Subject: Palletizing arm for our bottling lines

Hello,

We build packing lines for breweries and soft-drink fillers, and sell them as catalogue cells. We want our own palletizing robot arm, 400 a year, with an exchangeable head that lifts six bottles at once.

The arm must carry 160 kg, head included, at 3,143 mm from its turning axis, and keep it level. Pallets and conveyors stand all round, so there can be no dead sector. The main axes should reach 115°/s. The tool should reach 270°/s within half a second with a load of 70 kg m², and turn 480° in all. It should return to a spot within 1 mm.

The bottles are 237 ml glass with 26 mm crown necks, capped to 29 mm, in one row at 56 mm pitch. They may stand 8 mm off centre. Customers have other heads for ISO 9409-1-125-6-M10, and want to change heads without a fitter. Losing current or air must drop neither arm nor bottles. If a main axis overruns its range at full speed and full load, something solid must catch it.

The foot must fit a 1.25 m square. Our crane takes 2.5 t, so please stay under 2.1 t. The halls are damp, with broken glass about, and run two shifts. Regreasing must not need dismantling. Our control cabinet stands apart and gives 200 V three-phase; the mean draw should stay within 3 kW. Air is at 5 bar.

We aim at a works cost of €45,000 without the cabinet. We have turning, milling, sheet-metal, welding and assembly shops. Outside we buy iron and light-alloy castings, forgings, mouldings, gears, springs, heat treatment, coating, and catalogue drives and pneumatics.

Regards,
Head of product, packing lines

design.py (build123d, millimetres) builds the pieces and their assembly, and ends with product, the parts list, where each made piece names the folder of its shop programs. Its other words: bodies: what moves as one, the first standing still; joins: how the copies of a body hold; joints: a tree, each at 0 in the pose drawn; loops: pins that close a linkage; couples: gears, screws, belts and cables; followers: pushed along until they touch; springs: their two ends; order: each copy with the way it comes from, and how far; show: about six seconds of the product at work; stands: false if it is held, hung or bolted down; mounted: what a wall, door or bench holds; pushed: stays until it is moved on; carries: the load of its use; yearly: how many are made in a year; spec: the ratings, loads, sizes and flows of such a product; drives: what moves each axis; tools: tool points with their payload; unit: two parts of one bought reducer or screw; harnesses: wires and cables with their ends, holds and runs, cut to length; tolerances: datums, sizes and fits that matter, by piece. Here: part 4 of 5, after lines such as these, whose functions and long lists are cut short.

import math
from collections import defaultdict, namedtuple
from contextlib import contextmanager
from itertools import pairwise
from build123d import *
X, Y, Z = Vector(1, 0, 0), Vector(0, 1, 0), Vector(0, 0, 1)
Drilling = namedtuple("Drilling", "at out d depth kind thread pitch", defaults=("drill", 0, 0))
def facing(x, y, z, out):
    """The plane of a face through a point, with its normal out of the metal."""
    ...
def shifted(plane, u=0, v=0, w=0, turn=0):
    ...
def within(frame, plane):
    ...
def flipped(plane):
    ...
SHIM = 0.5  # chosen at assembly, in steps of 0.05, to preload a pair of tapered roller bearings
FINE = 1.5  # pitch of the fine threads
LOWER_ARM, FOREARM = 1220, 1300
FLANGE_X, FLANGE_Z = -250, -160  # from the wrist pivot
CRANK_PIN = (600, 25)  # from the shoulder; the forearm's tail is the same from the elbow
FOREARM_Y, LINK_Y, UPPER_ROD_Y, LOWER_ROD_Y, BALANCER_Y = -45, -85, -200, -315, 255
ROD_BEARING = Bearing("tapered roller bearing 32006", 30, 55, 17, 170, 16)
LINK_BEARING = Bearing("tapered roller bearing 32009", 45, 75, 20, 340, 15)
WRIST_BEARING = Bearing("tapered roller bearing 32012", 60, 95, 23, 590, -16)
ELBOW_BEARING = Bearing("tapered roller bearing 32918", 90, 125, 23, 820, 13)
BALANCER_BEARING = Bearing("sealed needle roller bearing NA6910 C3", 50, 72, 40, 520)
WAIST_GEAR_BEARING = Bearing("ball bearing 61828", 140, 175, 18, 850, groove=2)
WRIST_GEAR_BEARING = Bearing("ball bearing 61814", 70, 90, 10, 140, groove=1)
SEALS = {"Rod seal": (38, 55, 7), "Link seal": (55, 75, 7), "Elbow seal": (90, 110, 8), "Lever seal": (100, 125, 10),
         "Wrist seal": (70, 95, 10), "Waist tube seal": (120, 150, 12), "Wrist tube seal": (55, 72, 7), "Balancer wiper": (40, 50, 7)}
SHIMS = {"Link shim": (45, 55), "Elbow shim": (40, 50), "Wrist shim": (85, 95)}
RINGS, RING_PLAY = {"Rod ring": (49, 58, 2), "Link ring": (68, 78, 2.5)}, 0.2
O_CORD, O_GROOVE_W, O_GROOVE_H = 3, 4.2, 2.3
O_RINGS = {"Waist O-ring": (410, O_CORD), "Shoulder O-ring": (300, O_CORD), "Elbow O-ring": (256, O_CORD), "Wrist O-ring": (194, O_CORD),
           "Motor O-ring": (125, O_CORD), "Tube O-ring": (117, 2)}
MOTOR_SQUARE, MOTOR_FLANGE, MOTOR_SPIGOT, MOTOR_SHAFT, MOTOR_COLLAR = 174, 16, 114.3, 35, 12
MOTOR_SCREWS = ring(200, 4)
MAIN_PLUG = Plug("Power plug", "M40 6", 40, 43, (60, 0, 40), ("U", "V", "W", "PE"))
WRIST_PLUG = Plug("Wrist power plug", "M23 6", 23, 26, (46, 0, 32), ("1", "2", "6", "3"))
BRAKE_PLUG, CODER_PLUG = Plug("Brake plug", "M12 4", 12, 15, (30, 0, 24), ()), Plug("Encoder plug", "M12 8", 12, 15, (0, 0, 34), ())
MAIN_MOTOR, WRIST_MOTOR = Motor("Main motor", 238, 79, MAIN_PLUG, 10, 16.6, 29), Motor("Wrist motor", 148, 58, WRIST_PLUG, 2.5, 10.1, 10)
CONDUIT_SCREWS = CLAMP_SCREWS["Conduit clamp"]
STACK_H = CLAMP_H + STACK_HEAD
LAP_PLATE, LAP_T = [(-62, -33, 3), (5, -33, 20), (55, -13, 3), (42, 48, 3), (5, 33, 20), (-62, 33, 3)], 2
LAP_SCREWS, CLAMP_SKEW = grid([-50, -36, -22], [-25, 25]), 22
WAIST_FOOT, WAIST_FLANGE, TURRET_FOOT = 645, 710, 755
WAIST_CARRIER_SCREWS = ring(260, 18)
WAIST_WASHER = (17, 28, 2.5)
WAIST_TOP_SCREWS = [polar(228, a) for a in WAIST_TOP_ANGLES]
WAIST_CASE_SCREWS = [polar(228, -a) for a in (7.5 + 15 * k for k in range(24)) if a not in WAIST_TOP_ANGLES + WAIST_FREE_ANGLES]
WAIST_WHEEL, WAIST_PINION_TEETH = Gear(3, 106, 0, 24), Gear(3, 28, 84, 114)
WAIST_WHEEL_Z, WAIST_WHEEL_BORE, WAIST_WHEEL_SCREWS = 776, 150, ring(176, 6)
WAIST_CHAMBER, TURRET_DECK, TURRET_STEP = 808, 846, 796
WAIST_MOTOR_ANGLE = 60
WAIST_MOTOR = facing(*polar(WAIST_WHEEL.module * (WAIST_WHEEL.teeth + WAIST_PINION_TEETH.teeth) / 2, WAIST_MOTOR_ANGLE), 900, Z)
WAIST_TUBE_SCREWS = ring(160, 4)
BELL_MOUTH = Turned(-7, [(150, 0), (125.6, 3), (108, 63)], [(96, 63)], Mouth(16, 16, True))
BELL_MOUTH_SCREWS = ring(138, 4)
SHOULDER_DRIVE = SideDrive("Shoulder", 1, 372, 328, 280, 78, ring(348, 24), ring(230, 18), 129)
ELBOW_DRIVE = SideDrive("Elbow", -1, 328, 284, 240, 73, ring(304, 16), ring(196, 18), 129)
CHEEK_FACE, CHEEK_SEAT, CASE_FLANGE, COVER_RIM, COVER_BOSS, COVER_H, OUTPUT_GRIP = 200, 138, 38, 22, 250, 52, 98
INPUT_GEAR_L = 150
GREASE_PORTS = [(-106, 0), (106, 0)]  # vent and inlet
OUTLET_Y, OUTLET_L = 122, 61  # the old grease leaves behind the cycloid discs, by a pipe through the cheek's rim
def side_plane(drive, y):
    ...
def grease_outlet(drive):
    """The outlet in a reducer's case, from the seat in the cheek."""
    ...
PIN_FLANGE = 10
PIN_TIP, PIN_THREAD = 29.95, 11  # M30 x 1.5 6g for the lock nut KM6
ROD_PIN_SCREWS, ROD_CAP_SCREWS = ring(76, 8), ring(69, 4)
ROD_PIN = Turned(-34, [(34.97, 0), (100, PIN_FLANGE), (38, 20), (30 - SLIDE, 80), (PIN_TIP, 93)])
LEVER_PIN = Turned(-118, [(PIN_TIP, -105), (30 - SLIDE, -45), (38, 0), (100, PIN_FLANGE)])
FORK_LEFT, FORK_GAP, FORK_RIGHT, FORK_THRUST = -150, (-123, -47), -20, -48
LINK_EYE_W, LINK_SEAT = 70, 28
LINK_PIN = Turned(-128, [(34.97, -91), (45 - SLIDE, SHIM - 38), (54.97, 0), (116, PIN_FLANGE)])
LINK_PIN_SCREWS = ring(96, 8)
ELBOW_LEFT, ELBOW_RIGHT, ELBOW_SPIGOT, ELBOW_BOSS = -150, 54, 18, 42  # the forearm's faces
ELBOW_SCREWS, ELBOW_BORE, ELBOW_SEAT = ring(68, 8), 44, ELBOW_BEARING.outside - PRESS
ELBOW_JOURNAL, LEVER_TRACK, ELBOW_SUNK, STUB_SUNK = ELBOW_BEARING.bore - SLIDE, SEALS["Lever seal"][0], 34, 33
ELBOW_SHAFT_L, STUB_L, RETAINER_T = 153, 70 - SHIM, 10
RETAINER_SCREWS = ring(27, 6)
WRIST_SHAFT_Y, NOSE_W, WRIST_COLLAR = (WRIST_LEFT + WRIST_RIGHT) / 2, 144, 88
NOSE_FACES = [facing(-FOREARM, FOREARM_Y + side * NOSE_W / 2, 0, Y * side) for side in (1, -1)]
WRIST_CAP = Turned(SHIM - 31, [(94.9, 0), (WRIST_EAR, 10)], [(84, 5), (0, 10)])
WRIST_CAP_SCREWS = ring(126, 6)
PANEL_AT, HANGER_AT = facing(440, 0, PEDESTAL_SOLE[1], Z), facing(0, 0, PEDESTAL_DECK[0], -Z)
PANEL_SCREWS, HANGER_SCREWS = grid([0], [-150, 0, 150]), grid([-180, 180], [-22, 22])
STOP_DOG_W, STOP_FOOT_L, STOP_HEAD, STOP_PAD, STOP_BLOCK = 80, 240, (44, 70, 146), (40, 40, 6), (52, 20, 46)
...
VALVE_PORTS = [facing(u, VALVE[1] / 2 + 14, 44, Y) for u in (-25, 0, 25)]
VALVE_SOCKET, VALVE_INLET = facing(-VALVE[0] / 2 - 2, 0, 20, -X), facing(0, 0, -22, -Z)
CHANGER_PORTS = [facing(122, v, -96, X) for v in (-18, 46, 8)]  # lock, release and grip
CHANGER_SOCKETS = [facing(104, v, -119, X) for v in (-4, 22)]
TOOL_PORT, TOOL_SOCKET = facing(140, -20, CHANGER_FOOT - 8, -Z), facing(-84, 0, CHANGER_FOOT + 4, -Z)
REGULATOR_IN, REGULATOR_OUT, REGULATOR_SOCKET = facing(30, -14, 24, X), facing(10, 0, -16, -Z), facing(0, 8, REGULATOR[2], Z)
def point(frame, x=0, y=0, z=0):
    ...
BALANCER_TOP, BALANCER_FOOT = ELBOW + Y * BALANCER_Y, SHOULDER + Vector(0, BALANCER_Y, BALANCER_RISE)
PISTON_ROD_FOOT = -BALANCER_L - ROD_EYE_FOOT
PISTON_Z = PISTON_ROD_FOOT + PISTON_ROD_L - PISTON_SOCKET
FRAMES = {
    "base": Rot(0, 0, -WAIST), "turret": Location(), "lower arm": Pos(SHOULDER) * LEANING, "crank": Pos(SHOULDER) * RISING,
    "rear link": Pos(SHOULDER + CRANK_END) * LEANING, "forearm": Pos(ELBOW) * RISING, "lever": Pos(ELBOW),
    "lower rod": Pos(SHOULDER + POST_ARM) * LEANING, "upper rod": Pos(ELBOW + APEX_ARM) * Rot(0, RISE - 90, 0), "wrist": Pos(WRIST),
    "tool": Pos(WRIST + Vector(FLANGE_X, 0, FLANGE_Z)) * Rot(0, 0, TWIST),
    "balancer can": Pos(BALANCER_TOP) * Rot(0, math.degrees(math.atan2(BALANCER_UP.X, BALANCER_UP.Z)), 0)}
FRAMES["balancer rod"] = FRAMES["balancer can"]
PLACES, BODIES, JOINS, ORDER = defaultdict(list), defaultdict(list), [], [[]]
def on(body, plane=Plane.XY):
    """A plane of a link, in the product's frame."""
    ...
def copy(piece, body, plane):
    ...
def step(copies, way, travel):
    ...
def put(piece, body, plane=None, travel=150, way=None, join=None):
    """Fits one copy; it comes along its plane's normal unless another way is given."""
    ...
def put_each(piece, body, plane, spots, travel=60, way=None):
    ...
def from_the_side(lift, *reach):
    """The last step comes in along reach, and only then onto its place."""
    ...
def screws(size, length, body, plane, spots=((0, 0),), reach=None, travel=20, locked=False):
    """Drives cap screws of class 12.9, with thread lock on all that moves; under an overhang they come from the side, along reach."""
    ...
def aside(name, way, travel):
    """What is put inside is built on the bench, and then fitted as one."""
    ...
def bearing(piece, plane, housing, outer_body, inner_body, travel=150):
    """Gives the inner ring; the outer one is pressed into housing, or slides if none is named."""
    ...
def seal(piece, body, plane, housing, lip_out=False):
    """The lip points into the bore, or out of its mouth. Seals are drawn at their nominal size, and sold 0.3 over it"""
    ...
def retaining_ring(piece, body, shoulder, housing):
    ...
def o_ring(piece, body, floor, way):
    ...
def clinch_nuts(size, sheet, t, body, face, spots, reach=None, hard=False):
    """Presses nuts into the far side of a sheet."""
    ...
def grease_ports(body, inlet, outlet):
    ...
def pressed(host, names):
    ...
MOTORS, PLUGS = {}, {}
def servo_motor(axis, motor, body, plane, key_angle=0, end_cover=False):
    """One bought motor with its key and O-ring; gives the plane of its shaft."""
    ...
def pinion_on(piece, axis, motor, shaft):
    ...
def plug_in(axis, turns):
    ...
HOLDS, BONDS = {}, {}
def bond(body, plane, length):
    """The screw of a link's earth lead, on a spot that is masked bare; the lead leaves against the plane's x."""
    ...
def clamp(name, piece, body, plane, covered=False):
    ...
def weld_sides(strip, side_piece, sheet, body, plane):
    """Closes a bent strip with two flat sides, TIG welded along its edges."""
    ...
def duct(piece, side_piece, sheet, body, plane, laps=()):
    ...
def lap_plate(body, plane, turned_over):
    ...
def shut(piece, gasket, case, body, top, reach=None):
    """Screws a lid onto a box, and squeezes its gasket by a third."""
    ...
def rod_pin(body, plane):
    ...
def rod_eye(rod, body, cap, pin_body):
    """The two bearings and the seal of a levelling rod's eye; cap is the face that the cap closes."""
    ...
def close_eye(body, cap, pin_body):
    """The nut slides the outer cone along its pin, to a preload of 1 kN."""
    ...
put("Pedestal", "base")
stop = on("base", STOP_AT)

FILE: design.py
with aside("stop dog", Z, 100):
    dog = put("Stop dog", "stop dog", within(stop, facing(-STOP_DOG_W / 2, STOP_DOG_Y, -STOP_DEPTH, X)))
    for side in (1, -1):
        put("Stop pad", "stop dog", within(stop, facing(0, STOP_DOG_Y + side * STOP_FOOT_L / 2, -STOP_DEPTH / 2, Y * side)),
            join=(dog, "glue"))
with aside("stop cover", Z, 150):
    put("Stop cover", "base", stop)
    for side, name in ((1, "left"), (-1, "right")):
        with aside(f"{name} crush tube", -Z, 60):
            end_block = put("Stop block", "base", shifted(stop, 0, side * STOP_BLOCK_Y, -STOP_BLOCK[2]))
            put("Crush tube", "base", within(stop, facing(0, side * (STOP_BLOCK_Y - STOP_BLOCK[1] / 2), -STOP_DEPTH / 2, -Y * side)),
                join=(end_block, "weld"))
    screws(8, 25, "base", stop.offset(STOP_COVER[2] - STOP_SUNK), STOP_END_SCREWS, locked=True)
screws(16, 40, "base", stop.offset(STOP_COVER[2] - STOP_SUNK), STOP_SCREWS, locked=True)

# turret with the waist drive
with aside("turret", Z, 300):
    put("Turret", "turret")
    seal("Waist tube seal", "turret", TURRET_UNDER.offset(-85), "Turret-1", lip_out=True)  # toward the grease
    with aside("waist reducer", -Z, 250):
        wheel = shifted(Plane.XY, turn=WAIST_MOTOR_ANGLE)
        step([copy("Waist reducer case", "turret", Plane.XY), copy("Waist reducer carrier", "base", on("base"))], Z, 0)
        with aside("waist gear", Z, 100):  # the input stands on the press table, and a sleeve pushes the bearing's inner ring home
            journal = put("Waist reducer input", "waist gear", wheel)
            put("Waist centre gear", "waist gear", wheel.offset(WAIST_WHEEL_Z))
            screws(8, 30, "waist gear", wheel.offset(WAIST_WHEEL_Z + WAIST_WHEEL.z1 - 9), WAIST_WHEEL_SCREWS)
            pressed(journal, [bearing("Waist gear bearing", wheel.offset(WAIST_CHAMBER), None, "turret", "waist gear")])
        o_ring("Waist O-ring", "turret", Plane.XY.offset(TURRET_FOOT - O_GROOVE_H), Z)
    screws(12, 65, "turret", facing(0, 0, WAIST_FLANGE, -Z), WAIST_CASE_SCREWS)
    for spot in WAIST_TOP_SCREWS:
        screws(12, 65, "turret", facing(0, 0, TURRET_STEP, Z), [spot], Vector(spot))
    foot = on("base", facing(0, 0, WAIST_FOOT, -Z))
    with aside("waist cable tube", -Z, 250):
        put("Waist cable tube", "base", foot)
        put("Tube O-ring", "base", foot.offset(-11.5), 220, Z)
    screws(6, 16, "base", foot.offset(8), WAIST_TUBE_SCREWS)
    put("Grease plug", "base", on("base", WAIST_DRAIN_AT), 60)
under_deck = on("base", PEDESTAL_UNDER)
put_each("Waist washer", "base", under_deck, WAIST_CARRIER_SCREWS)
screws(16, 70, "base", under_deck.offset(WAIST_WASHER[2]), WAIST_CARRIER_SCREWS, locked=True)
put("Bell mouth", "turret", flipped(DECK), way=Z)

screws(4, 12, "turret", DECK.offset(-BELL_MOUTH.start), BELL_MOUTH_SCREWS)
with aside("waist motor", Z, 200):
    shaft = servo_motor("waist", MAIN_MOTOR, "turret", shifted(WAIST_MOTOR, turn=90),
                        WAIST_MOTOR_ANGLE - 90 + 180 / WAIST_PINION_TEETH.teeth)
    pinion_on("Waist pinion", "waist", MAIN_MOTOR, shaft)
screws(12, 35, "turret", WAIST_MOTOR.offset(MOTOR_FLANGE), MOTOR_SCREWS)
grease_ports("turret", *[shifted(DECK, *spot) for spot in DECK_PORTS[::-1]])
put_each("Buffer", "turret", NOSE_FACE, NOSE_BUFFERS)
put("Horn buffer", "turret", HORN_FACE, 30)
screws(6, 16, "turret", HORN_FACE.offset(HORN_PLATE_T), HORN_SCREWS)
put("Grease plug", "turret", STAND_VENT, 60)
put("Buffer stud", "turret", CRANK_BUFFER.offset(BUFFER_STUD_L / 2 - 1), 40)
put("Buffer post", "turret", CRANK_BUFFER, 40)
for at in (BACK_BUFFER, CRANK_BUFFER.offset(BUFFER_POST_H)):
    put("Buffer", "turret", at, 40)
for name, (piece, at) in DECK_CLAMPS.items():
    clamp(name, piece, "turret", at)
clamp("post", "Conduit clamp", "turret", POST_CLAMP)
rod_pin("turret", POST_SEAT)
put("Lower trunnion", "turret", LUG_SEAT)
screws(8, 25, "turret", LUG_SEAT.offset(8), LUG_SCREWS)


def side_drive(drive, link_body):
    axis, seat = drive.name.lower(), side_plane(drive, CHEEK_SEAT)
    carrier, motor = on(link_body, facing(0, drive.side * CHEEK_SEAT, 0, Y * drive.side)), seat.offset(CASE_FLANGE + COVER_H)
    step([copy(f"{drive.name} reducer case", "turret", seat), copy(f"{drive.name} reducer carrier", link_body, carrier)], seat.z_dir, 250)
    screws(16, 130, link_body, carrier.offset(OUTPUT_GRIP - drive.output), drive.output_screws)
    o_ring(f"{drive.name} O-ring", "turret", seat.offset(CASE_FLANGE + 5 - O_GROOVE_H), seat.z_dir)
    put(f"{drive.name} motor flange", "turret", seat.offset(CASE_FLANGE))
    screws(12, 80, "turret", seat.offset(CASE_FLANGE + COVER_RIM), drive.case_screws)
    grease_ports("turret", *[shifted(motor, *spot) for spot in GREASE_PORTS[::-1]])
    outlet = within(seat, grease_outlet(drive))
    put("Grease pipe", "turret", outlet, 100)
    put("Grease plug", "turret", outlet.offset(OUTLET_L), 60)
    with aside(f"{axis} motor", seat.z_dir, 200):
        servo_motor(axis, MAIN_MOTOR, "turret", shifted(motor, turn=90 + 90 * drive.side), -90 - 90 * drive.side, True)
        put(f"{drive.name} reducer input", f"{axis} rotor", motor, way=-motor.z_dir)
        screws(8, 80, f"{axis} rotor", flipped(motor).offset(INPUT_GEAR_L - 8))
    screws(12, 35, "turret", motor.offset(MOTOR_FLANGE), MOTOR_SCREWS)


# lower arm and crank with their drives
with aside("lower arm", Z, 600):
    put("Lower arm", "lower arm")
    for at in ARM_BUFFERS:
        put("Buffer", "lower arm", on("lower arm", at))
    pressed("Lower arm-1", [put("Arm plug", "lower arm", on("lower arm", facing(ARM_FRONT + ARM_PLUG_SUNK, ARM_HOLE_Y, z, -X)), 40)
                            for z in ARM_HOLES])
    right, left = on("lower arm", ARM_RIGHT_EAR), on("lower arm", ARM_LEFT_EAR)
    seal("Elbow seal", "lower arm", right.offset(-55), "Lower arm-1")
    seal("Elbow seal", "lower arm", left.offset(-44.5), "Lower arm-1")
    bearing("Elbow bearing", right.offset(-STUB_SUNK), "Lower arm-1", "lower arm", "forearm")
    bearing("Elbow bearing", left.offset(-ELBOW_SUNK), "Lower arm-1", "lower arm", "forearm")
    seal("Lever seal", "lower arm", left.offset(-SEALS["Lever seal"][2]), "Lower arm-1")
    for at in ARM_NIPPLES:
        put("Grease nipple", "lower arm", on("lower arm", at), 60)
side_drive(SHOULDER_DRIVE, "lower arm")


def link_pin(fork):
    at = on(fork, facing(CRANK_PIN[0], FORK_LEFT, CRANK_PIN[1], -Y))
    with aside(f"{fork} link pin", at.z_dir, 150):
        put("Link pin", fork, at)
        put("Link shim", fork, at.offset(LINK_PIN.outside[1][1] - SHIM), way=-at.z_dir)
    screws(6, 16, fork, at.offset(PIN_FLANGE - 6.5), LINK_PIN_SCREWS)


with aside("crank and rear link", X.rotate(Axis.Y, -2), 700):
    put("Rear link", "rear link")
    for z, fork in ((0, "crank"), (LOWER_ARM, "forearm")):
        faces = [on("rear link", facing(0, LINK_Y + side * LINK_EYE_W / 2, z, Y * side)) for side in (1, -1)]
        for at in faces:
            retaining_ring("Link ring", "rear link", at.offset(-LINK_SEAT), "Rear link-1")
            bearing("Link bearing", at.offset(-LINK_SEAT), "Rear link-1", "rear link", fork)
            seal("Link seal", "rear link", at.offset(-SEALS["Link seal"][2]), "Rear link-1", lip_out=True)  # as on the rods
        put("Link spacer", fork, faces[0].offset(LINK_BEARING.width - LINK_SEAT))
    for at in LINK_NIPPLES:
        put("Grease nipple", "rear link", on("rear link", at), 60)
    put("Crank", "crank", travel=200, way=-X)
    link_pin("crank")
side_drive(ELBOW_DRIVE, "crank")

# forearm and lever; the shim is chosen when all four bearings of the elbow are in their row
with aside("forearm", on("lower arm").z_dir, 400):
    put("Forearm", "forearm")
    clamp("head", "Arm clamp", "forearm", on("forearm", HEAD_CLAMP))
    bond("forearm", on("forearm", FOREARM_EARTH), 12)
    clamp("roof", "Roof clamp", "forearm", on("forearm", ROOF_CLAMP))
    clamp("nose", "Branch clamp", "forearm", on("forearm", NOSE_CLAMP))
    clamp("side", "Conduit clamp", "forearm", on("forearm", SIDE_CLAMP))
    put("Cable bush", "forearm", on("forearm", FOREARM_LEFT).offset(-ELBOW_BOSS), join=("Forearm-1", "press"))
    from_the_side(Y * 60, on("forearm").z_dir * HATCH_AT.origin.Z, Y * 200)  # through the hatch
    put("Nose guard", "forearm", on("forearm", NOSE_GUARD_AT))
    screws(6, 16, "forearm", on("forearm", NOSE_GUARD_AT).offset(NOSE_GUARD.t), NOSE_GUARD_SCREWS)
stub = on("forearm", FOREARM_RIGHT).offset(-ELBOW_SPIGOT)
put("Elbow stub shaft", "forearm", stub)
screws(10, 80, "forearm", stub.offset(STUB_L - 11), ELBOW_SCREWS)
spigot = on("forearm", FOREARM_LEFT).offset(-ELBOW_SPIGOT)
with aside("lever", -Y, 200):
    put("Elbow lever", "lever")
    for at in (on("lever", at) for at in LEVER_HUB_FACES):
        bearing("Elbow bearing", at.offset(-ELBOW_SUNK), "Elbow lever-1", "lever", "forearm")
        seal("Lever seal", "lever", at.offset(-SEALS["Lever seal"][2]), "Elbow lever-1", lip_out=True)  # spent grease lifts the lip
    put("Elbow shaft", "forearm", spigot, 250)
    put("Elbow spacer", "forearm", on("lever", LEVER_HUB_FACES[1]).offset(ELBOW_BEARING.width - ELBOW_SUNK))
    put("Grease nipple", "lever", on("lever", LEVER_NIPPLE), 60)
    rod_pin("lever", on("lever", LEVER_REAR_SEAT))
screws(10, 180, "forearm", spigot.offset(ELBOW_SHAFT_L), ELBOW_SCREWS)  # they clock the shaft and draw it home
put("Cable bush", "forearm", flipped(spigot.offset(ELBOW_SHAFT_L)), 60, -Y, ("Elbow shaft-1", "press"))
with aside("elbow retainer", stub.z_dir, 60):
    put("Elbow retainer", "forearm", stub.offset(STUB_L + SHIM))
    put("Elbow shim", "forearm", stub.offset(STUB_L), 20, -stub.z_dir)
screws(6, 20, "forearm", stub.offset(STUB_L + SHIM + RETAINER_T - 6.5), RETAINER_SCREWS)
put("Upper trunnion", "lower arm", right)
screws(8, 25, "lower arm", right.offset(9), TRUNNION_SCREWS)
link_pin("forearm")

# wrist, with the upper rod on it
upper_caps, lower_caps = [on("upper rod", at) for at in UPPER_ROD_CAPS], [on("lower rod", at) for at in LOWER_ROD_CAPS]
with aside("wrist", -X, 300):
    put("Wrist housing", "wrist")
    under = on("wrist", WRIST_UNDER)
    seal("Wrist tube seal", "wrist", under.offset(-121), "Wrist housing-1", lip_out=True)  # toward the grease
    with aside("wrist reducer", -Z, 200):
        wheel = on("wrist", shifted(Plane.XY, FLANGE_X, turn=WRIST_MOTOR_ANGLE))
        step([copy("Wrist reducer case", "wrist", under), copy("Wrist reducer flange", "tool", on("tool"))], Z, 0)
        with aside("wrist gear", Z, 100):  # on the press table, as at the waist
            journal = put("Wrist reducer input", "wrist gear", wheel)
            put("Wrist centre gear", "wrist gear", wheel.offset(WRIST_WHEEL_Z))
            screws(6, 25, "wrist gear", wheel.offset(WRIST_WHEEL_Z + WRIST_WHEEL.z1 - 6.5), WRIST_WHEEL_SCREWS)
            pressed(journal, [bearing("Wrist gear bearing", wheel.offset(WRIST_CHAMBER), None, "wrist", "wrist gear")])
        o_ring("Wrist O-ring", "wrist", flipped(under.offset(O_GROOVE_H)), Z)
    screws(8, 30, "wrist", under.offset(10), WRIST_CASE_SCREWS)
    put("Wrist cable tube", "tool", on("tool", facing(0, 0, 12, -Z)), 200, join=("Wrist reducer flange-1", "press"))
    union, rotor = on("wrist", UNION_AT), on("tool").offset(UNION_AT.origin.Z - FLANGE_Z)
    step([copy("Rotary union stator", "wrist", union), copy("Rotary union rotor", "tool", rotor)], Z, 200)
    screws(6, 16, "wrist", union.offset(UNION_FLANGE), UNION_SCREWS)
    clamp("wrist", "Branch clamp", "wrist", on("wrist", WRIST_LEDGE))
    grease_ports("wrist", *[on("wrist", at) for at in WRIST_PORTS])
    put("Grease plug", "wrist", on("wrist", WRIST_VENT), 60)
    for at in WRIST_NIPPLES:
        put("Grease nipple", "wrist", on("wrist", at), 60)
    put("Wrist guard", "wrist", on("wrist", WRIST_GUARD_AT))
    screws(6, 16, "wrist", on("wrist", WRIST_GUARD_AT).offset(WRIST_GUARD.t), WRIST_GUARD_SCREWS)
    with aside("flange motor", Z, 200):
        shaft = servo_motor("flange", WRIST_MOTOR, "wrist", shifted(on("wrist", WRIST_MOTOR_AT), turn=-90),
                            WRIST_MOTOR_ANGLE - 90 + 180 / WRIST_PINION_TEETH.teeth)
        pinion_on("Wrist pinion", "flange", WRIST_MOTOR, shaft)
    screws(12, 35, "wrist", on("wrist", WRIST_MOTOR_AT).offset(MOTOR_FLANGE), MOTOR_SCREWS)
    rod_pin("wrist", on("wrist", APEX_SEAT))
    with aside("upper rod", -Y, 200):
        put("Upper rod", "upper rod")
        rod_eye("Upper rod-1", "upper rod", upper_caps[0], "lever")
        rod_eye("Upper rod-1", "upper rod", upper_caps[1], "wrist")
    close_eye("upper rod", upper_caps[1], "wrist")
put("Wrist shaft", "forearm", on("wrist", facing(0, WRIST_SHAFT_Y, 0, -Y)), 400, join=("Forearm-1", "press"))
put("Wrist sleeve", "forearm", on("forearm", NOSE_FACES[0]))
for ear in (on("wrist", at) for at in WRIST_EARS):
    seal("Wrist seal", "wrist", ear.offset(-86), "Wrist housing-1")
    pressed("Wrist shaft-1", [bearing("Wrist bearing", ear.offset(WRIST_CAP.start - SHIM - WRIST_BEARING.width), None, "wrist", "forearm")])
    put("Wrist shim", "wrist", ear.offset(WRIST_CAP.start - SHIM))
    put("Wrist cap", "wrist", ear)
    screws(6, 16, "wrist", ear.offset(3.5), WRIST_CAP_SCREWS)

# levelling linkage
put("Lever pin", "lever", on("lever", LEVER_FRONT_SEAT))
screws(6, 16, "lever", on("lever", LEVER_FRONT_SEAT).offset(PIN_FLANGE - 6.5), ROD_PIN_SCREWS)
close_eye("upper rod", upper_caps[0], "lever")
with aside("lower rod", -Y, 200):
    put("Lower rod", "lower rod")
    rod_eye("Lower rod-1", "lower rod", lower_caps[0], "turret")
    rod_eye("Lower rod-1", "lower rod", lower_caps[1], "lever")
    bond("lower rod", on("lower rod", ROD_EARTH), 12)
close_eye("lower rod", lower_caps[0], "turret")
close_eye("lower rod", lower_caps[1], "lever")

can = on("balancer can")
lower_eye = Plane(BALANCER_FOOT, x_dir=-can.x_dir, z_dir=-can.z_dir)
with aside("balancer", Y, 300):
    put("Balancer head", "balancer can")
    put("Balancer can", "balancer can", way=-can.z_dir, join=("Balancer head-1", "weld"))  # MAG, all round
    put_each("Sealing plug", "balancer can", on("balancer can", CAN_LID).offset(-0.5), CAN_JACKS)
    upper_eye = put("Balancer eye", "balancer can")
    screws(12, 70, "balancer can", on("balancer can", CAN_CEILING).offset(-13), EYE_SCREWS, travel=720)
    screws(6, 12, "balancer can", on("balancer can", EYE_SIDE), EYE_SIDE_SCREWS)
    rod_foot, piston, cover_face = can.offset(PISTON_ROD_FOOT), can.offset(PISTON_Z), on("balancer can", CAN_UNDER)
    with aside("piston", -can.z_dir, 800):
        put("Balancer rod", "balancer rod", rod_foot)
        put("Spring plate", "balancer rod", piston)
        screws(20, 50, "balancer rod", piston.offset(PISTON_T))
        put("Guide ring", "balancer rod", piston.offset(PISTON.outside[0][1] + 0.1), 80, join=("Spring plate-1", "snap"))
    for piece, spring in SPRINGS.items():
        put(piece, "balancer can", can.offset(SPRING_FLOOR + spring.seat), 800, -can.z_dir)
    with aside("balancer cover", -can.z_dir, 400):
        put("Balancer cover", "balancer can")
        put("Guide bush", "balancer can", can.offset(CAN_FOOT + WIPER_W), join=("Balancer cover-1", "press"))
        seal("Balancer wiper", "balancer can", cover_face.offset(-WIPER_W), "Balancer cover-1", lip_out=True)
        put("Spring guide", "balancer can", can.offset(SPRING_FLOOR + INNER_SPRING.seat))
        screws(5, 50, "balancer can", cover_face, SPRING_GUIDE_SCREWS)
    screws(6, 35, "balancer can", cover_face, CAN_SCREWS)
    put("Stud", "balancer rod", rod_foot, way=-can.z_dir)
    rod_end = put("Balancer rod eye", "balancer rod", lower_eye)
    put("Lock pin", "balancer rod", within(rod_foot, facing(-LOCK_PIN[1] / 2, 0, ROD_PIN_Z, X)), join=("Balancer rod-1", "press"))
    put("Lock pin", "balancer rod", within(lower_eye, facing(0, -LOCK_PIN[1] / 2, EYE_PIN_Z, Y)), join=(rod_end, "press"))
    for body, eye in (("balancer can", can), ("balancer rod", lower_eye)):
        put("Grease nipple", body, within(eye, EYE_NIPPLE), 60)
    trunnions = [(on("lower arm", facing(0, BALANCER_Y, LOWER_ARM, Y)), upper_eye, "balancer can", "lower arm"),
                 (facing(*BALANCER_FOOT, Y), rod_end, "balancer rod", "turret")]
    for at, eye, body, pin_body in trunnions:
        bearing("Balancer bearing", at.offset(-BALANCER_BEARING.width / 2), eye, body, pin_body)
for at, _, _, pin_body in trunnions:
    put("Trunnion cap", pin_body, at.offset(BALANCER_BEARING.width / 2))
    screws(8, 30, pin_body, at.offset(BALANCER_BEARING.width / 2 + 16), TRUNNION_CAP_SCREWS)

# connector panel and cable hanger in the pedestal
with aside("hanger", -Z, 100):
    put("Cable hanger", "base", on("base", HANGER_AT))
    put("Grommet", "base", on("base", HANGER_AT).offset(HANGER_DROP), 30, join=("Cable hanger-1", "snap"))
screws(8, 16, "base", on("base", HANGER_AT).offset(HANGER.t), HANGER_SCREWS)
panel = within(on("base", PANEL_AT), PANEL_FACE)
panel_floor, socket_screws = on("base", PANEL_AT), [(a + u, b + v) for a, b in PANEL_SOCKETS for u, v in SOCKET_SCREWS]
panel_top, trunk = within(panel_floor, PANEL_TOP), within(panel_floor, TRUNK_GLAND)
with aside("panel", panel.z_dir + Z * 0.1, 600):
    sheet = put("Connector panel", "base", panel_floor)
    for face, spots in ((panel, socket_screws), (shifted(panel, *PANEL_BATTERY), BATTERY_SCREWS), (panel_top, PANEL_CASE.screws),
                        (trunk, GLAND_PLATE_SCREWS)):
        clinch_nuts(4, sheet, PANEL_T, "base", face, spots, panel_top.y_dir * 450)
    weld_sides(sheet, "Connector box side", PANEL, "base", panel_top.offset(-PANEL_H))
gland = trunk.offset(GASKET_GAP + PANEL_T)
with aside("gland plate", trunk.z_dir, 60):
    gland_plate = put("Gland plate", "base", trunk.offset(GASKET_GAP))
    put("Gland plate gasket", "base", trunk.offset(GASKET_GAP - GASKET_T), 40, -trunk.z_dir, (gland_plate, "glue"))
    HOLDS["floor"] = {"by": put("Trunk gland", "base", gland), "at": list(gland.offset(11).origin), "along": list(gland.z_dir)}
    put("Trunk gland nut", "base", gland.offset(-PANEL_T - 6), 60, -gland.z_dir)
screws(4, 12, "base", gland, GLAND_PLATE_SCREWS, locked=True)
screws(8, 16, "base", panel_floor.offset(PANEL_T), PANEL_SCREWS, travel=240)
for piece, spot in zip(("Power socket", "Signal socket"), PANEL_SOCKETS):
    put(piece, "base", shifted(panel, *spot))
screws(4, 12, "base", panel.offset(5), socket_screws)
put("Battery box", "base", shifted(panel, *PANEL_BATTERY))
screws(4, 12, "base", shifted(panel, *PANEL_BATTERY, 5), BATTERY_SCREWS)
put("Signal bulkhead", "base", shifted(panel, *PANEL_IO))
put("Air bulkhead", "base", shifted(panel, *PANEL_AIR))
put_each("Gland nut", "base", panel.offset(-PANEL_T - 4), [PANEL_IO, PANEL_AIR], way=-panel.z_dir)
earth = on("base", EARTH_AT)
put("Earth stud", "base", earth.offset(EARTH_STUD_L - 16), 240)
height = PANEL_T
for piece, t in (("Toothed washer", WASHER_T), ("Earth nut", NUT_H), ("Earth bar", EARTH_BAR[2]), ("Toothed washer", WASHER_T),
                 ("Earth nut", NUT_H)):
    put(piece, "base", earth.offset(height), 240)
    height += t

# interface box and valves on the forearm
shelf, slope = on("forearm", SHELF), on("forearm", SHELF_SLOPE)
box, valves = shifted(slope, BOX_U, 0, SHELF_T), shifted(shelf, VALVE_U, 0, SHELF_T)
box_front, box_rear = (within(box, at) for at in (BOX_FRONT, BOX_REAR))
with aside("shelf", shelf.z_dir, 150):
    sheet = put("Equipment shelf", "forearm", shelf)
    for size, face, spots in ((5, box, BOX_SCREWS), (4, valves, VALVE_SCREWS), (5, within(shelf, SHIELD_AT), SHIELD_SCREWS)):
        clinch_nuts(size, sheet, SHELF_T, "forearm", face, spots, hard=True)
screws(8, 20, "forearm", shelf.offset(SHELF_T), SHELF_SCREWS)
screws(8, 20, "forearm", slope.offset(SHELF_T), SHELF_FRONT_SCREWS)
put("Valve shield", "forearm", within(shelf, SHIELD_AT))
screws(5, 10, "forearm", within(shelf, SHIELD_AT).offset(SHIELD.t), SHIELD_SCREWS)
put("Valve block", "forearm", valves)
screws(4, 12, "forearm", valves.offset(5), VALVE_SCREWS)
with aside("interface box", box.z_dir, 200):
    sheet = put("Interface box", "forearm", box)
    clinch_nuts(4, sheet, BOX_T, "forearm", box.offset(BOX_H), LID_SCREWS, hard=True)
    pressed(sheet, put_each("Standoff", "forearm", shifted(box, BOARD_U), BOARD_SCREWS, way=-box.z_dir))
    weld_sides(sheet, "Interface box side", BOX, "forearm", box)
    for wall, spots in ((box_front, FRONT_GLANDS), (box_rear, REAR_GLANDS)):
        put_each("Cable gland", "forearm", wall, spots)
        put_each("Gland nut", "forearm", wall.offset(-BOX_T - 4), spots, way=-wall.z_dir)
    board = shifted(box, BOARD_U, 0, BOX_T + STANDOFF)
    put("Interface board", "forearm", board)
    screws(3, 6, "forearm", board.offset(BOARD_T), BOARD_SCREWS)
screws(5, 10, "forearm", box.offset(BOX_T), BOX_SCREWS)

tool = on("tool")
down, head, regulator = flipped(tool), tool.offset(HEAD_UNDER), on("tool", REGULATOR_AT)
with aside("adapter", -Z, 100):
    put("Tool adapter", "tool")
    put("Diamond pin", "tool", shifted(tool, *TOOL_DOWEL[0]), join=("Tool adapter-1", "press"))
screws(10, 90, "tool", down.offset(ADAPTER_H - 11), TOOL_SCREWS)
step([copy(f"Changer {part}", "tool", tool) for part in ("master", "stand valve", "tool plate", "air module")], -Z, 100)
screws(8, 30, "tool", down.offset(ADAPTER_H + 16), CHANGER_SCREWS)
put("Head neck", "tool", way=-Z)
screws(8, 25, "tool", down.offset(12 - CHANGER_FOOT), NECK_SCREWS)
with aside("top plate", -Z, 100):
    put("Head top plate", "tool", head)
    put("Regulator", "tool", regulator)
    screws(4, 12, "tool", regulator.offset(5), REGULATOR_SCREWS)
screws(8, 30, "tool", down.offset(-HEAD_UNDER), NECK_FOOT_SCREWS)
manifold = head.offset(MANIFOLD_Z)
with aside("bottle head", -Z, 100):
    put("Manifold", "tool", manifold)
    for at in GALLERY:
        put("Sealing plug", "tool", within(manifold, at).offset(-0.5))
    put("Air fitting", "tool", within(manifold, MANIFOLD_INLET))
    sides = [Plane(head.origin + tool.y_dir * side * HEAD_W / 2, x_dir=-tool.x_dir * side, z_dir=tool.y_dir * side) for side in (1, -1)]
    ends = [Plane(head.origin + tool.x_dir * side * BAR_L / 2, x_dir=tool.y_dir * side, z_dir=tool.x_dir * side) for side in (1, -1)]
    put("Head side plate", "tool", sides[0])
    put("Stem guide", "tool", head.offset(GUIDE_Z), way=-Z)
    put("Head side plate", "tool", sides[1])
    put("Head end plate", "tool", ends[0])
    put("Head tie rod", "tool", head.offset(TIE_ROD_Z))
    put("Head end plate", "tool", ends[1])
    for side_plate, end_plate in zip(sides, ends):
        screws(6, 20, "tool", side_plate.offset(SIDE_T), SIDE_SCREWS)
        screws(6, 8, "tool", side_plate.offset(SIDE_T), SIDE_SPARE_SCREWS)
        screws(6, 20, "tool", end_plate.offset(END_T), END_SCREWS)
    put_each("Stem", "tool", tool.offset(STEM_TOP - STEM_L), BOTTLES, 150, -Z)
    put_each("Cup", "tool", tool.offset(CUP_TOP), BOTTLES, way=-Z)
    cuffs = put_each("Cuff", "tool", tool.offset(CUP_TOP + CUP.start - 3), BOTTLES, way=-Z)
    put_each("Centring bell", "tool", tool.offset(CUP_TOP - CUP_L), BOTTLES, 80, -Z)
for side in (1, -1):
    screws(5, 25, "tool", tool.offset(HEAD_TOP), [(u, v) for u, v in TOP_PLATE_SCREWS if v * side > 0], tool.y_dir * side * 300)

# plugs, the last clamps, and the covers over the harness
for axis, turns in (("waist", (90, 0)), ("shoulder", (188, 180)), ("elbow", (-35, 0)), ("flange", (0, 0))):
    plug_in(axis, turns)
lever_face = on("lever", LEVER_FACE)
hood = lever_face.offset(LEVER_PLATE_T)
put("Lever plate", "lever", lever_face)

screws(6, 16, "lever", hood, LEVER_PLATE_SCREWS)
bond("lever", shifted(hood, *LEVER_EARTH, turn=180), 16)
clamp("lever", "Conduit clamp", "lever", shifted(hood, LEVER_CLAMP_U), covered=True)
for name, at in zip(("rod foot", "rod head"), ROD_CLAMPS):
    clamp(name, "Conduit clamp", "lower rod", on("lower rod", at), covered=True)
rod_laps = [within(on("lower rod", ROD_FACE), at) for at in ROD_LAPS]
duct("Rod cover", "Rod cover side", ROD_COVER, "lower rod", on("lower rod", ROD_FACE), rod_laps)
for at, lap, turned_over in zip(ROD_CLAMPS, rod_laps, (False, True)):
    lap_plate("lower rod", lap, turned_over)
    screws(6, 10, "lower rod", on("lower rod", at).offset(STACK_H + ROD_COVER.t + LAP_T), CONDUIT_SCREWS)
duct("Lever hood", "Hood side", HOOD, "lever", hood)
screws(6, 16, "lever", hood.offset(HOOD.t), HOOD_SCREWS)
screws(6, 8, "lever", hood.offset(STACK_H + HOOD.t), LEVER_CLAMP_SCREWS)
with aside("post cover", -Y, 150):
    clinch_nuts(4, put("Post cover", "turret", POST_COVER_AT), POST_COVER.t, "turret", within(POST_COVER_AT, POST_LAP), LAP_SCREWS)
    lap_plate("turret", within(POST_COVER_AT, POST_LAP), True)
screws(6, 12, "turret", POST_COVER_AT.offset(POST_COVER.t), POST_COVER_SCREWS)
put("Cable guard", "turret", GUARD_AT)
screws(6, 12, "turret", GUARD_AT.offset(GUARD.t), GUARD_SCREWS)
screws(6, 12, "turret", GUARD_AT.offset(GUARD_STEP + GUARD.t), GUARD_FRONT_SCREWS)
shut("Box lid", "Box gasket", BOX_CASE, "forearm", box.offset(BOX_H))
shut("Connector box lid", "Connector box gasket", PANEL_CASE, "base", panel_top, panel.z_dir * 600)
put("Forearm hatch", "forearm", on("forearm", HATCH_AT), 50)
screws(6, 16, "forearm", on("forearm", HATCH_AT).offset(HATCH[2]), HATCH_SCREWS)
bottles = put_each("Bottle", "tool", tool.offset(BOTTLE_TOP), BOTTLES, 80, -Z)
JOINS.extend([bottle, cuff, "clamp"] for bottle, cuff in zip(bottles, cuffs))  # air, not a screw, shuts the cuff


# ================================================================ wiring
# The controller stands in its own cabinet; its cables plug into the panel in the pedestal. Its stop button cuts the servo
# amplifiers and the brake supply, so that the spring brakes close.
#   200 V three-phase, four servo amplifiers: power socket -> screened torsion cables, 4 x 10 to the waist, shoulder and elbow
#     motors (29 A) and 4 x 2.5 to the wrist (10 A); each motor's earth has its own pin, and the screens lie on the shells at both ends
#   earth: power socket -> earth bar on the pedestal -> lower rod -> lever -> forearm; turret and wrist have it from their motors
#   90 V DC, brake outputs: power socket -> 2 x 0.75 to each brake (0.4 A)
#   5 V and serial data, encoder inputs: signal socket -> 8 x 0.25, screened pairs, to each encoder (0.3 A);
#     6 V from the battery box keeps their count
#   24 V 0.5 A, three outputs and three inputs: M12 bulkhead -> screened cable -> interface board -> valves, the changer's lock sensors,
#     the head's pressure switch
#   air at 5 bar: bulkhead -> non-return valve -> valve block -> lock, release and grip hoses -> rotary union -> changer ->
#     regulator, 1.5 bar -> manifold. With no current, lock and grip stay under pressure; release also needs the stand valve.
# Two harnesses, each finished on the bench, meet at three plug pairs behind the forearm's hatch. The arm's is fed up through the waist
# from below, and only straight plugs pass the hollow elbow; the wrist's is drawn in at the forearm's nose.
ENDS, RUNS, CABLES = {}, defaultdict(list), []
COLOURS = ("white", "brown", "green", "yellow", "grey", "pink", "blue", "red")  # DIN 47100
ENCODER_CORES, POWER_CORES = ("white 0.5 mm2", "brown 0.5 mm2", *COLOURS[2:]), ("brown", "black", "grey", "green-yellow")
SLEEVE, GAITER = "sleeve", "grey conduit 23"  # the gaiters are of grey fabric


def via(body, *points):
    return [list(point(FRAMES[body], *p)) for p in points]


def end(piece, plane, by, **more):
    return {"on": piece, "by": by, "at": list(plane.origin), "out": list(plane.z_dir), **more}


def breakout(name, body, at, along):
    HOLDS[name] = {"at": via(body, at)[0], "along": list(point(FRAMES[body], *along) - point(FRAMES[body])), "body": body}


def run(*stops, cover=None, of="Arm"):
    RUNS[of].append({"via": list(stops), **({"cover": cover} if cover else {})})


def harness(name, **more):
    """A harness with the ends, holds and cables that its runs reach."""
    stops = [stop for way in RUNS[name] for stop in way["via"]]
    return {"name": name, "after": "Stacking bolt-6", "ends": {key: at for key, at in ENDS.items() if key in stops},
            "holds": {key: at for key, at in HOLDS.items() if key in stops}, "runs": RUNS[name],
            "cables": [line for line in CABLES if line["from"] in stops], **more}


def cable(kind, d, start, finish, nets, amps, first_pin=1, colours=COLOURS):
    cores = [[net, str(first_pin + k), str(k + 1), colours[k], amps] for k, net in enumerate(nets)]
    return {"kind": kind, "d": d, "from": start, "to": finish, "cores": cores}


def hose(colour, d, start, finish):
    return {"kind": f"{colour} PU hose", "d": d, "from": start, "to": finish}


for (name, pins, amps), spot in zip((("power", 25, 40), ("signal", 46, 16)), PANEL_SOCKETS):  # pin 25 is the earth terminal
    socket = f"{name.title()} socket-1"
    ENDS[name] = end(socket, flipped(shifted(panel, *spot, -18)), f"heavy-duty {pins}", drawn=socket, amps=amps, fitted_in_place=True)
ENDS["power"]["mm2"] = 10
ENDS["earth"] = end("Earth bar-1", shifted(Plane(PLACES["Earth bar"][0]), 0, EARTH_MIDDLE, EARTH_BAR[2] + 5), "ferrule",
                    row=list(earth.y_dir), pitch=EARTH_PITCH)
ENDS["battery"] = end("Battery box-1", flipped(shifted(panel, *PANEL_BATTERY, -14)), "M12 8",
                      keyed="pins on this one, sleeves on the other")
ENDS["hand"] = end("Signal bulkhead-1", flipped(shifted(panel, *PANEL_IO, -12)), "M12 8",
                   keyed="sleeves on this one, pins on the other")
ENDS["air"] = end("Air bulkhead-1", flipped(shifted(panel, *PANEL_AIR, -12)), "fitting")
for name, (plug, socket, drawn, mouth) in PLUGS.items():
    ENDS[name] = end(socket, within(mouth, facing(*plug.exit, X if plug.exit[0] else Z)), plug.kind, drawn=drawn,
                     keyed="by pin count and cable length")
for body, (screw, at) in BONDS.items():
    ENDS[f"{body} earth"] = end(screw, Plane(at.origin, z_dir=-at.x_dir), "ring M6", row=list(at.z_dir))
WIRES = [["PE", "power.25", "earth.1", "10 mm2 flex 600 V green-yellow"],
         *[["PE", a, b, "2.5 mm2 flex 600 V green-yellow"]
           for a, b in pairwise(("earth.2", "lower rod earth.1", "lever earth.1", "forearm earth.1"))]]
PAIRS = {"power": (WRIST_PLUG, -80, 190), "brake": (BRAKE_PLUG, -50, 172), "encoder": (CODER_PLUG, -105, 172)}
for kind, (plug, y, z) in PAIRS.items():
    for name, way, mate in ((f"arm {kind}", X, f"Wrist.wrist {kind}"), (f"wrist {kind}", -X, f"Arm.arm {kind}")):
        at = on("forearm", facing(-220, y, z, way))
        ENDS[name] = {"body": "forearm", "by": plug.kind, "at": list(at.origin), "out": list(at.z_dir), "mates": mate, "keyed": "by pin count"}
for k, (axis, (_, _, motor, _)) in enumerate(MOTORS.items()):
    # from the panel, and for the wrist's motor on from the plug pairs
    legs = [(("power", "power", "signal"), "arm" if motor is WRIST_MOTOR else axis, range(4 * k + 1, 4 * k + 5), 2 * k + 17, 8 * k + 1)]
    if motor is WRIST_MOTOR:
        legs.append(([f"wrist {kind}" for kind in PAIRS], axis, motor.plug.pins, 1, 1))
    for starts, finish, pins, brake_pin, coder_pin in legs:
        cores = zip([f"J{k + 1}{phase}" for phase in "UVW"] + ["PE"], map(str, pins), motor.plug.pins, POWER_CORES, 3 * [motor.amps] + [0])
        CABLES += [{"kind": f"4x{motor.mm2} screened robot cable 600 V", "d": motor.cable_d, "from": starts[0], "to": f"{finish} power",
                    "cores": [list(core) for core in cores]},
                   cable("2x0.75 robot cable", 5.5, starts[1], f"{finish} brake", [f"J{k + 1}BKP", f"J{k + 1}BKM"], 0.4, brake_pin),
                   cable("8x0.25 screened robot cable", 6.5, starts[2], f"{finish} encoder",
                         [f"J{k + 1}{core}" for core in ("_5V", "_0V", "SD", "XSD", "REQ", "XREQ", "_6V", "_0VB")], 0.3, coder_pin,
                         ENCODER_CORES)]
BACKUP = [core[:2] for c in CABLES for core in c["cores"] if c["from"] == "signal" and core[0].endswith(("_6V", "_0VB"))]
CABLES.append({"kind": "8x0.14 cable", "d": 5, "from": "signal", "to": "battery",
               "cores": [[*core, str(k + 1), COLOURS[k], 0.01] for k, core in enumerate(BACKUP)]})
ENDS.update({ref: {"board": "Interface board-1", "ref": ref} for ref in TERMINALS})
ENDS["valves"] = end("Valve block-1", within(valves, VALVE_SOCKET), "mould")
ENDS["valve inlet"] = end("Valve block-1", within(valves, VALVE_INLET), "fitting")
HOSES = ("lock", "release", "grip")
SIGNALS = {"lock sensors": "J3", "head signal": "J4"}
HAND_LINES, TOOL_ENDS, TOOL_CABLES = (*HOSES, *SIGNALS), {}, []
for name, inlet, outlet, port in zip(HAND_LINES, UNION_INLETS, UNION_OUTLETS, CHANGER_PORTS + CHANGER_SOCKETS):
    by, more = ("fitting", {}) if name in HOSES else (f"M8 {len(TERMINALS[SIGNALS[name]][2])}", {"fitted_in_place": True})
    ENDS[f"{name} in"] = end("Rotary union stator-1", within(union, inlet), by)
    TOOL_ENDS[f"{name} out"] = end("Rotary union rotor-1", within(rotor, outlet), by, after="Rotary union rotor-1", **more)
    TOOL_ENDS[name] = end(f"Changer {'stand valve' if name == 'release' else 'master'}-1", within(tool, port), by,
                          after="Head neck-1", **more)
for name, valve_port in zip(HOSES, VALVE_PORTS):
    ENDS[f"{name} valve"] = end("Valve block-1", within(valves, valve_port), "fitting")
    CABLES.append(hose("orange", 6, f"{name} valve", f"{name} in"))
    TOOL_CABLES.append(hose("orange", 6, f"{name} out", name))
for name, ref in SIGNALS.items():
    nets = TERMINALS[ref][2]
    CABLES.append(cable(f"{len(nets)}x0.5 robot cable", 6.2, ref, f"{name} in", nets, 0.05))
    TOOL_CABLES.append(cable(f"{len(nets)}x0.5 robot cable", 6.2, f"{name} out", name, nets, 0.05))
CABLES += [cable("8x0.25 screened robot cable", 6.5, "hand", "J1", TERMINALS["J1"][2], 0.5), hose("black", 8, "air", "valve inlet")]
for k, (wall, spot) in enumerate([(box_front, spot) for spot in FRONT_GLANDS] + [(box_rear, REAR_GLANDS[0])], 1):
    HOLDS[f"gland {k}"] = {"by": f"Cable gland-{k}", "at": list(shifted(wall, *spot, 4).origin), "along": list(wall.z_dir)}

# from the panel up through the hollow waist
breakout("power cores", "base", (308, -8, 122), (-1, 0.16, -0.05))
run("power", 192, "power cores", cover=SLEEVE)
run("earth", 160, "power cores", cover="ties")
run("signal", 330, *via("base", (400, 10, 185), (380, -50, 200), (400, -115, 180)), "battery")
for name, length in (("power cores", 102), ("signal", 295), ("hand", 290), ("air", 320)):
    run(name, length, "floor", cover=SLEEVE if name in ("power cores", "signal") else None)
# The stiff motor bundles hang in a loop under the hanger, which shares the waist's twist with the upright length.
breakout("trunk", "base", (135, 0, 120), (-1, 0, 0))
run("floor", 73, "trunk", cover=SLEEVE)
for (name, (_, at)), length, r in zip(DECK_CLAMPS.items(), (1320, 1370, 920), (135, 160, 0)):
    foot = at.origin - at.x_dir * 135
    turn = [(-30, -0.55 * r, 130), (-r, 10, 165), (-50, 0.75 * r, 215), (5, 0.3 * r, 320)] if r else [(30, 20, 190)]
    run("trunk", length, *via("base", *turn), list(foot - Z * 400), list(foot - Z * 120), list(foot + at.x_dir * 45 - Z * 15), name,
        cover=SLEEVE)

# to the motors
breakout("right motors", "turret", (-110, 300, 900), (-0.3, 1, 0.2))
run("right", 228, "right motors", cover=SLEEVE)
breakout("left motor", "turret", (-190, -278, 930), (-1, -0.55, 0.3))
run("left", 268, [-60, -225, 885], "left motor", cover=SLEEVE)
for kind, waist, shoulder, elbow, flange in (("power", 750, 278, 190, 310), ("brake", 610, 280, 195, 290), ("encoder", 750, 420, 360, 395)):
    run("right motors", waist, [-40, 420, 940], [170, 400, 980], f"waist {kind}")
    run("right motors", shoulder, f"shoulder {kind}")
    run("left motor", elbow, f"elbow {kind}")
    run("wrist", flange, f"flange {kind}", of="Wrist")

# up the post and the lower rod, round the lever's pin, through the hollow elbow and along the forearm
run("arm", 430, [60, -235, 868], [110, -280, 900], [138, -276, 1000], "post", cover=SLEEVE)
run("post", 595, [160, -330, 1210], [200, -410, 1290], [205, -420, 1400], "rod foot", cover=GAITER)
run("rod foot", 840, *via("lower rod", (0, -336, 380), (0, -336, 870)), "rod head", cover=SLEEVE)
run("rod head", 720, *via("lever", (520, -365, 220), (570, -360, 300), (510, -345, 365), (400, -325, 320)), "lever", cover=GAITER)
run("lever", 860, *via("lever", (70, -340, 50), (0, -290, 0)), *via("forearm", (0, -110, 0), (50, -20, 50), (90, -50, 150)), "head",
    cover=SLEEVE)
for hold, length, body in (("rod foot", 90, "lower rod"), ("lever", 150, "lever"), ("head", 90, "forearm")):
    run(hold, length, f"{body} earth")
run("head", 280, *via("forearm", (-120, -70, 190), (-110, -20, 200), (-58, -20, 240)), "valve inlet")
run("head", 1110, *via("forearm", (-300, -85, 215), (-700, -70, 90), (-810, -62, 125), (-740, -60, 205)), "gland 1")
run("gland 1", 110, "J1")
for kind, before, behind in zip(PAIRS, (130, 165, 160), (170, 195, 205)):
    run("head", before, f"arm {kind}")
    run(f"wrist {kind}", behind, "roof", of="Wrist")
run("roof", 615, *via("forearm", (-700, -80, 90)), "nose", cover=SLEEVE, of="Wrist")
run("nose", 502, *via("forearm", (-1180, FOREARM_Y, 35), (-1300, FOREARM_Y, 85)), "wrist", cover=SLEEVE, of="Wrist")

# the hand's cables and hoses
run("J2", 100, "gland 4", 200, "valves", of="Valves")
CABLES.append(cable("4x0.5 cable", 6.2, "J2", "valves", TERMINALS["J2"][2], 0.15))
breakout("valve hoses", "forearm", (-210, 108, 315), (-1, 0, -0.6))
for name, length in zip(HOSES, (180, 205, 230)):
    run(f"{name} valve", length, "valve hoses", of="Wrist")
run("valve hoses", 440, *via("forearm", (-270, 80, 215), (-390, 62, 205)), "side", cover="conduit 23", of="Wrist")
breakout("slot", "forearm", (-800, -32, 140), (-0.7, 0, -0.7))
run("side", 290, *via("forearm", (-660, 44, 165), (-730, 0, 195)), "slot", cover="conduit 23", of="Wrist")
run("slot", 255, *via("forearm", (-900, -35, 55)), "nose", cover=SLEEVE, of="Wrist")
for k, ref, y in ((2, "J3", -48), (3, "J4", -38)):
    run(f"gland {k}", 110, ref, of="Wrist")
    run(f"gland {k}", 540, *via("forearm", (-700, y, 195), (-790, y, 120), (-900, FOREARM_Y, 50)), "nose", of="Wrist")
for name, length in zip(HAND_LINES, (255, 265, 280, 250, 270)):
    run("wrist", length, *via("wrist", (-320, -55, 40)), f"{name} in", of="Wrist")

# from the rotary union out through the adapter's window, and in a loop round the changer; all of this turns with the flange
TOOL_HOLDS = {"window": {"at": via("tool", (-62, 0, -36))[0], "along": list(-tool.x_dir), "body": "tool"},
              "changer": {"at": via("tool", (20, -99.5, -94))[0], "along": list(tool.x_dir), "tie": "Changer master-1",
                          "after": "Head neck-1"}}
TOOL_RUNS = [*[[f"{name} out", length, "window"] for name, length in zip(HAND_LINES, (105, 86, 76, 78, 105))],
             {"via": ["window", 250, *via("tool", (-108, -45, -58), (-65, -92, -86)), "changer"], "cover": "ties"},
             *[["changer", length, *via("tool", (150, -75, -96)), name] for name, length in zip(HAND_LINES, (220, 300, 250, 235, 265))]]

HARNESSES = [
    harness("Arm", wires=WIRES), harness("Wrist"), harness("Valves"),
    {"name": "Changer", "after": "@adapter", "ends": TOOL_ENDS, "holds": TOOL_HOLDS, "runs": TOOL_RUNS, "cables": TOOL_CABLES},
    {"name": "Head air", "ends": {"changer": end("Changer air module-1", within(tool, TOOL_PORT), "fitting"),
                                  "regulator": end("Regulator-1", within(regulator, REGULATOR_IN), "fitting")},
     "runs": [["changer", 310, *via("tool", (110, -35, -245), (20, -45, -262)), "regulator"]],
     "cables": [hose("black", 10, "changer", "regulator")]},
    {"name": "Head feed", "after": "Air fitting-1",
     "ends": {"regulator": end("Regulator-1", within(regulator, REGULATOR_OUT), "fitting", after="@bottle head"),
              "manifold": end("Air fitting-1", within(manifold, MANIFOLD_INLET).offset(18), "fitting")},
     "runs": [["regulator", 155, *via("tool", (-84, -22, HEAD_UNDER + TIE_ROD_Z)), "manifold"]],
     "cables": [hose("black", 8, "regulator", "manifold")]},
    {"name": "Head switch", "ends": {"changer": end("Changer tool plate-1", within(tool, TOOL_SOCKET), "mould"),
                                     "switch": end("Regulator-1", within(regulator, REGULATOR_SOCKET), "mould")},
     "runs": [["changer", 85, "switch"]], "cables": [cable("3x0.25 grey cable", 4.5, "changer", "switch", TERMINALS["J4"][2], 0.05)]}]

# ================================================================ parts list
YELLOW, DARK, HARD_ANODISED, BLACKENED, STEEL = "#f2cf0c paint", "#3a3d3a paint", "#6e6c48 anodised", "blackened steel", "steel"
# The aluminium castings are heat treated to T6 before they are machined
IRON, CAST_ALUMINIUM, ALUMINIUM, SHEET_STEEL = "ductile iron", "aluminium A356", "aluminium 6061-T6", "steel DC01"
SHAFT_STEEL, GEAR_STEEL, C45 = "alloy steel 42CrMo4", "case-hardening steel 16MnCr5", "steel C45"
S355, STAINLESS = "structural steel S355", "stainless steel 304"
MAIN_SERVO = "AC servo motor 200 V 5.5 kW, 40 N m at stall, 115 N m peak, 3000 rpm, flange 174, with 35 N m brake and absolute encoder"
WRIST_SERVO = "AC servo motor 200 V 2.5 kW, 12 N m at stall, 3000 rpm, flange 174, with 12 N m brake and absolute encoder"
# The reducers have catalogue ratings; their flanges and hole patterns are made to the robot maker's drawing
WAIST_REDUCER = "hollow cycloidal reducer RV-320C, ratio 35.61, with its main bearings"
WRIST_REDUCER = "hollow cycloidal reducer RV-50C, ratio 32.54, with its main bearings"
SHOULDER_REDUCER = "cycloidal reducer RV-450E, ratio 129, with its main bearings and input gear"
ELBOW_REDUCER = "cycloidal reducer RV-320E, ratio 129, with its main bearings and input gear"
CHANGER = "pneumatic tool changer, 160 kg, which stays locked without air, with tool stand valve, air and signal modules and lock sensors"
UNION = "rotary union for three air lines of 10 bar, with a slip ring of 8 ways, 24 V 2 A"
CLINCH_GRADE = {"material": "stainless steel 420, hardened", "finish": "stainless steel"}  # harder than the stainless shelf and box
WAIST_RATIO, WRIST_RATIO = 35.61, 32.54


def threads(cuts):
    return [{"male": False, "d": c.d, "pitch": c.pitch, "from": list(c.at), "to": list(c.at - c.out * c.thread)}
            for c in cuts if isinstance(c, Drilling) and c.kind == "tap"]


def thread(male, d, pitch, z0, z1, plane=Plane.XY):
    return [{"male": male, "d": d, "pitch": pitch, "from": list(plane.offset(z0).origin), "to": list(plane.offset(z1).origin)}]


def plug_thread(plug, male=False, mouth=Plane.XY):
    return thread(male, plug.thread, FINE if plug is MAIN_PLUG else 1, 0, -10 if male else -8, mouth)


def made(names, material, finish, **more):
    return {name: {"folder": name.lower().replace(" ", "_"), "material": material, "finish": finish, **more} for name in names}


def bought(name, material, finish, grams, **more):
    return {"bought": name, "material": material, "finish": finish, "grams": grams, **more}


def motor_parts(motor, name, stator, rotor):
    power, brake = motor_sockets(motor)
    return {f"{motor.name} stator": bought(name, STEEL, "#1b1b1d paint", stator,
                                           threads=plug_thread(motor.plug, True, power) + plug_thread(BRAKE_PLUG, True, brake)),
            f"{motor.name} rotor": bought(name, STEEL, STEEL, rotor, threads=threads(shaft_end_hole(motor))),
            f"{motor.name} brake": bought(name, STEEL, BLACKENED, 4000),
            f"{motor.name} encoder": bought(name, "PBT-GF30", "#d3262c plastic", 400, threads=plug_thread(CODER_PLUG, True, CODER_MOUTH))}


def bearing_parts(piece, size):
    name = f"{size.name} {size.bore}x{size.outside}x{size.width}"
    return {f"{piece} {ring} ring": bought(name, "bearing steel 100Cr6", STEEL, size.grams / 2) for ring in ("outer", "inner")}


PIECES = {
    **made(["Pedestal"], "cast iron", DARK),
    **made(["Turret", "Lower arm", "Crank", "Rear link", "Shoulder motor flange", "Elbow motor flange", "Balancer eye",
            "Balancer rod eye"], IRON, YELLOW),
    **made(["Forearm", "Elbow lever", "Lower rod", "Upper rod", "Wrist housing"], CAST_ALUMINIUM, YELLOW),
    **made(["Waist pinion", "Wrist pinion", "Waist centre gear", "Wrist centre gear"], GEAR_STEEL, STEEL),
    **made(["Rod pin"], SHAFT_STEEL, YELLOW, threads=thread(True, 30, FINE, ROD_PIN.outside[-1][1], ROD_PIN.outside[-1][1] - PIN_THREAD)),
    **made(["Lever pin"], SHAFT_STEEL, BLACKENED, threads=thread(True, 30, FINE, LEVER_PIN.start, LEVER_PIN.start + PIN_THREAD)),
    **made(["Link pin", "Elbow shaft", "Elbow stub shaft", "Elbow spacer", "Wrist shaft", "Wrist sleeve", "Upper trunnion",
            "Lower trunnion", "Stop dog"], SHAFT_STEEL, BLACKENED),
    **made(["Rod cap", "Wrist cap", "Trunnion cap", "Link spacer", "Elbow retainer", "Shaft washer", "Spring plate", "Buffer post",
            "Waist cable tube", "Wrist cable tube"], C45, BLACKENED),
    **made(["Stop block", "Crush tube", "Stop cover"], S355, DARK),
    **made(["Balancer can", "Balancer cover"], S355, YELLOW),
    **made(["Balancer head"], S355, YELLOW, threads=threads(CAN_HEAD_CUTS)),
    **made(["Balancer rod"], C45, "chrome", threads=threads(PISTON_ROD_CUTS)),
    **made(["Spring guide"], "acetal (POM)", "white plastic"),
    **made(["Bell mouth", "Cable bush"], "acetal (POM)", "black plastic"),
    **made(SPRINGS, "spring steel", BLACKENED),
    **made(["Post cover", "Cable guard", "Rod cover", "Rod cover side", "Lever plate", "Lever hood", "Hood side", "Forearm hatch",
            "Wrist guard", "Nose guard", "Lap plate"], SHEET_STEEL, YELLOW),
    **made(["Connector panel", "Connector box side", "Connector box lid", "Gland plate", "Cable hanger"], SHEET_STEEL, DARK),
    **made(["Box gasket", "Connector box gasket", "Gland plate gasket"], "foam", "black rubber"),
    **made(["Equipment shelf", "Interface box", "Interface box side", "Box lid", "Valve shield"], STAINLESS, "stainless steel"),
    **made(["Stem"], ALUMINIUM, "#4a4b45 anodised",
           threads=thread(True, STEM_D, FINE, 0, STEM_THREADS[0]) + thread(True, STEM_D, FINE, STEM_L, STEM_L - STEM_THREADS[1])),
    **made(["Tool adapter", "Head neck", "Head top plate", "Head end plate", "Head tie rod"], ALUMINIUM, "#232421 anodised"),
    **made(["Head side plate", "Stem guide"], ALUMINIUM, HARD_ANODISED),

    **made(["Manifold"], ALUMINIUM, HARD_ANODISED, threads=threads(MANIFOLD_CUTS)),
    **made(["Cup"], "acetal (POM)", "#454a45 plastic", threads=threads(CUP_CUTS) + thread(True, CUP_THREAD, FINE, -CUP_L - 14, -CUP_L - 3)),
    **made(["Centring bell"], "acetal (POM)", "#454a45 plastic", threads=thread(False, CUP_THREAD, FINE, 0, -16)),
    **made(["Interface board"], "FR4", "green plastic"),
    **motor_parts(MAIN_MOTOR, MAIN_SERVO, 19500, 9500), **motor_parts(WRIST_MOTOR, WRIST_SERVO, 9500, 4500),
    "Main motor end cover": bought(MAIN_SERVO, "PBT-GF30", "#d3262c plastic", 500),
    "Waist reducer case": bought(WAIST_REDUCER, STEEL, "#1b1b1d paint", 42000, threads=threads(WAIST_CASE_THREADS)),
    "Waist reducer carrier": bought(WAIST_REDUCER, STEEL, BLACKENED, 42000, threads=threads(WAIST_CARRIER_THREADS)),
    "Waist reducer input": bought(WAIST_REDUCER, STEEL, STEEL, 6500, threads=threads(WAIST_SUN_THREADS)),
    "Shoulder reducer case": bought(SHOULDER_REDUCER, STEEL, BLACKENED, 23000, threads=threads(outlet_hole(SHOULDER_DRIVE))),
    "Shoulder reducer carrier": bought(SHOULDER_REDUCER, STEEL, STEEL, 43400),
    "Shoulder reducer input": bought(SHOULDER_REDUCER, STEEL, STEEL, 1300),
    "Elbow reducer case": bought(ELBOW_REDUCER, STEEL, BLACKENED, 16300, threads=threads(outlet_hole(ELBOW_DRIVE))),
    "Elbow reducer carrier": bought(ELBOW_REDUCER, STEEL, STEEL, 28000),
    "Elbow reducer input": bought(ELBOW_REDUCER, STEEL, STEEL, 1300),
    "Wrist reducer case": bought(WRIST_REDUCER, STEEL, BLACKENED, 5000),
    "Wrist reducer flange": bought(WRIST_REDUCER, STEEL, BLACKENED, 9600, threads=threads(WRIST_CARRIER_THREADS)),
    "Wrist reducer input": bought(WRIST_REDUCER, STEEL, STEEL, 2300, threads=threads(WRIST_SUN_THREADS)),
    **bearing_parts("Rod bearing", ROD_BEARING), **bearing_parts("Link bearing", LINK_BEARING),
    **bearing_parts("Elbow bearing", ELBOW_BEARING),
    **bearing_parts("Wrist bearing", WRIST_BEARING), **bearing_parts("Balancer bearing", BALANCER_BEARING),
    **bearing_parts("Waist gear bearing", WAIST_GEAR_BEARING), **bearing_parts("Wrist gear bearing", WRIST_GEAR_BEARING),
    **{name: bought("shaft seal ISO 6194 {}x{}x{} NBR".format(*size), "rubber NBR", "black rubber", size[1] // 2)
       for name, size in SEALS.items()},
    "Balancer wiper": bought("rod wiper ISO 6195 B {}x{}x{}, metal-cased".format(*SEALS["Balancer wiper"]), "rubber NBR",
                             "black rubber", 12),
    **{name: bought(f"shim ring {bore}x{outside}x{SHIM}", STEEL, STEEL, outside // 15) for name, (bore, outside) in SHIMS.items()},
    **{name: bought(f"spiral circlip {bore}x{outside}x{t}, for a DIN 472 groove", "spring steel", BLACKENED, outside // 4,
                    flexible=True) for name, (bore, outside, t) in RINGS.items()},
    **{name: {"bought": f"ORING {bore}x{cord}", "material": "rubber NBR"} for name, (bore, cord) in O_RINGS.items()},
    **{name: {"bought": name.split(",")[0].replace("Screw", "ISO4762"), "finish": BLACKENED}
       for name in PLACES if name.startswith("Screw")},
    "Stud": bought(f"stud M{STUD_D}x2x{2 * STUD_IN}, class 10.9, with thread lock", SHAFT_STEEL, BLACKENED, 220,
                   threads=thread(True, STUD_D, 2, -STUD_IN, STUD_IN)),
    "Lock pin": {"bought": "ISO2338 {}x{}".format(*LOCK_PIN)},
    "Guide bush": bought("wrapped plain bush ISO 3547 40x44x50, self-lubricating, PTFE on bronze", "phosphor bronze", "bronze", 100),
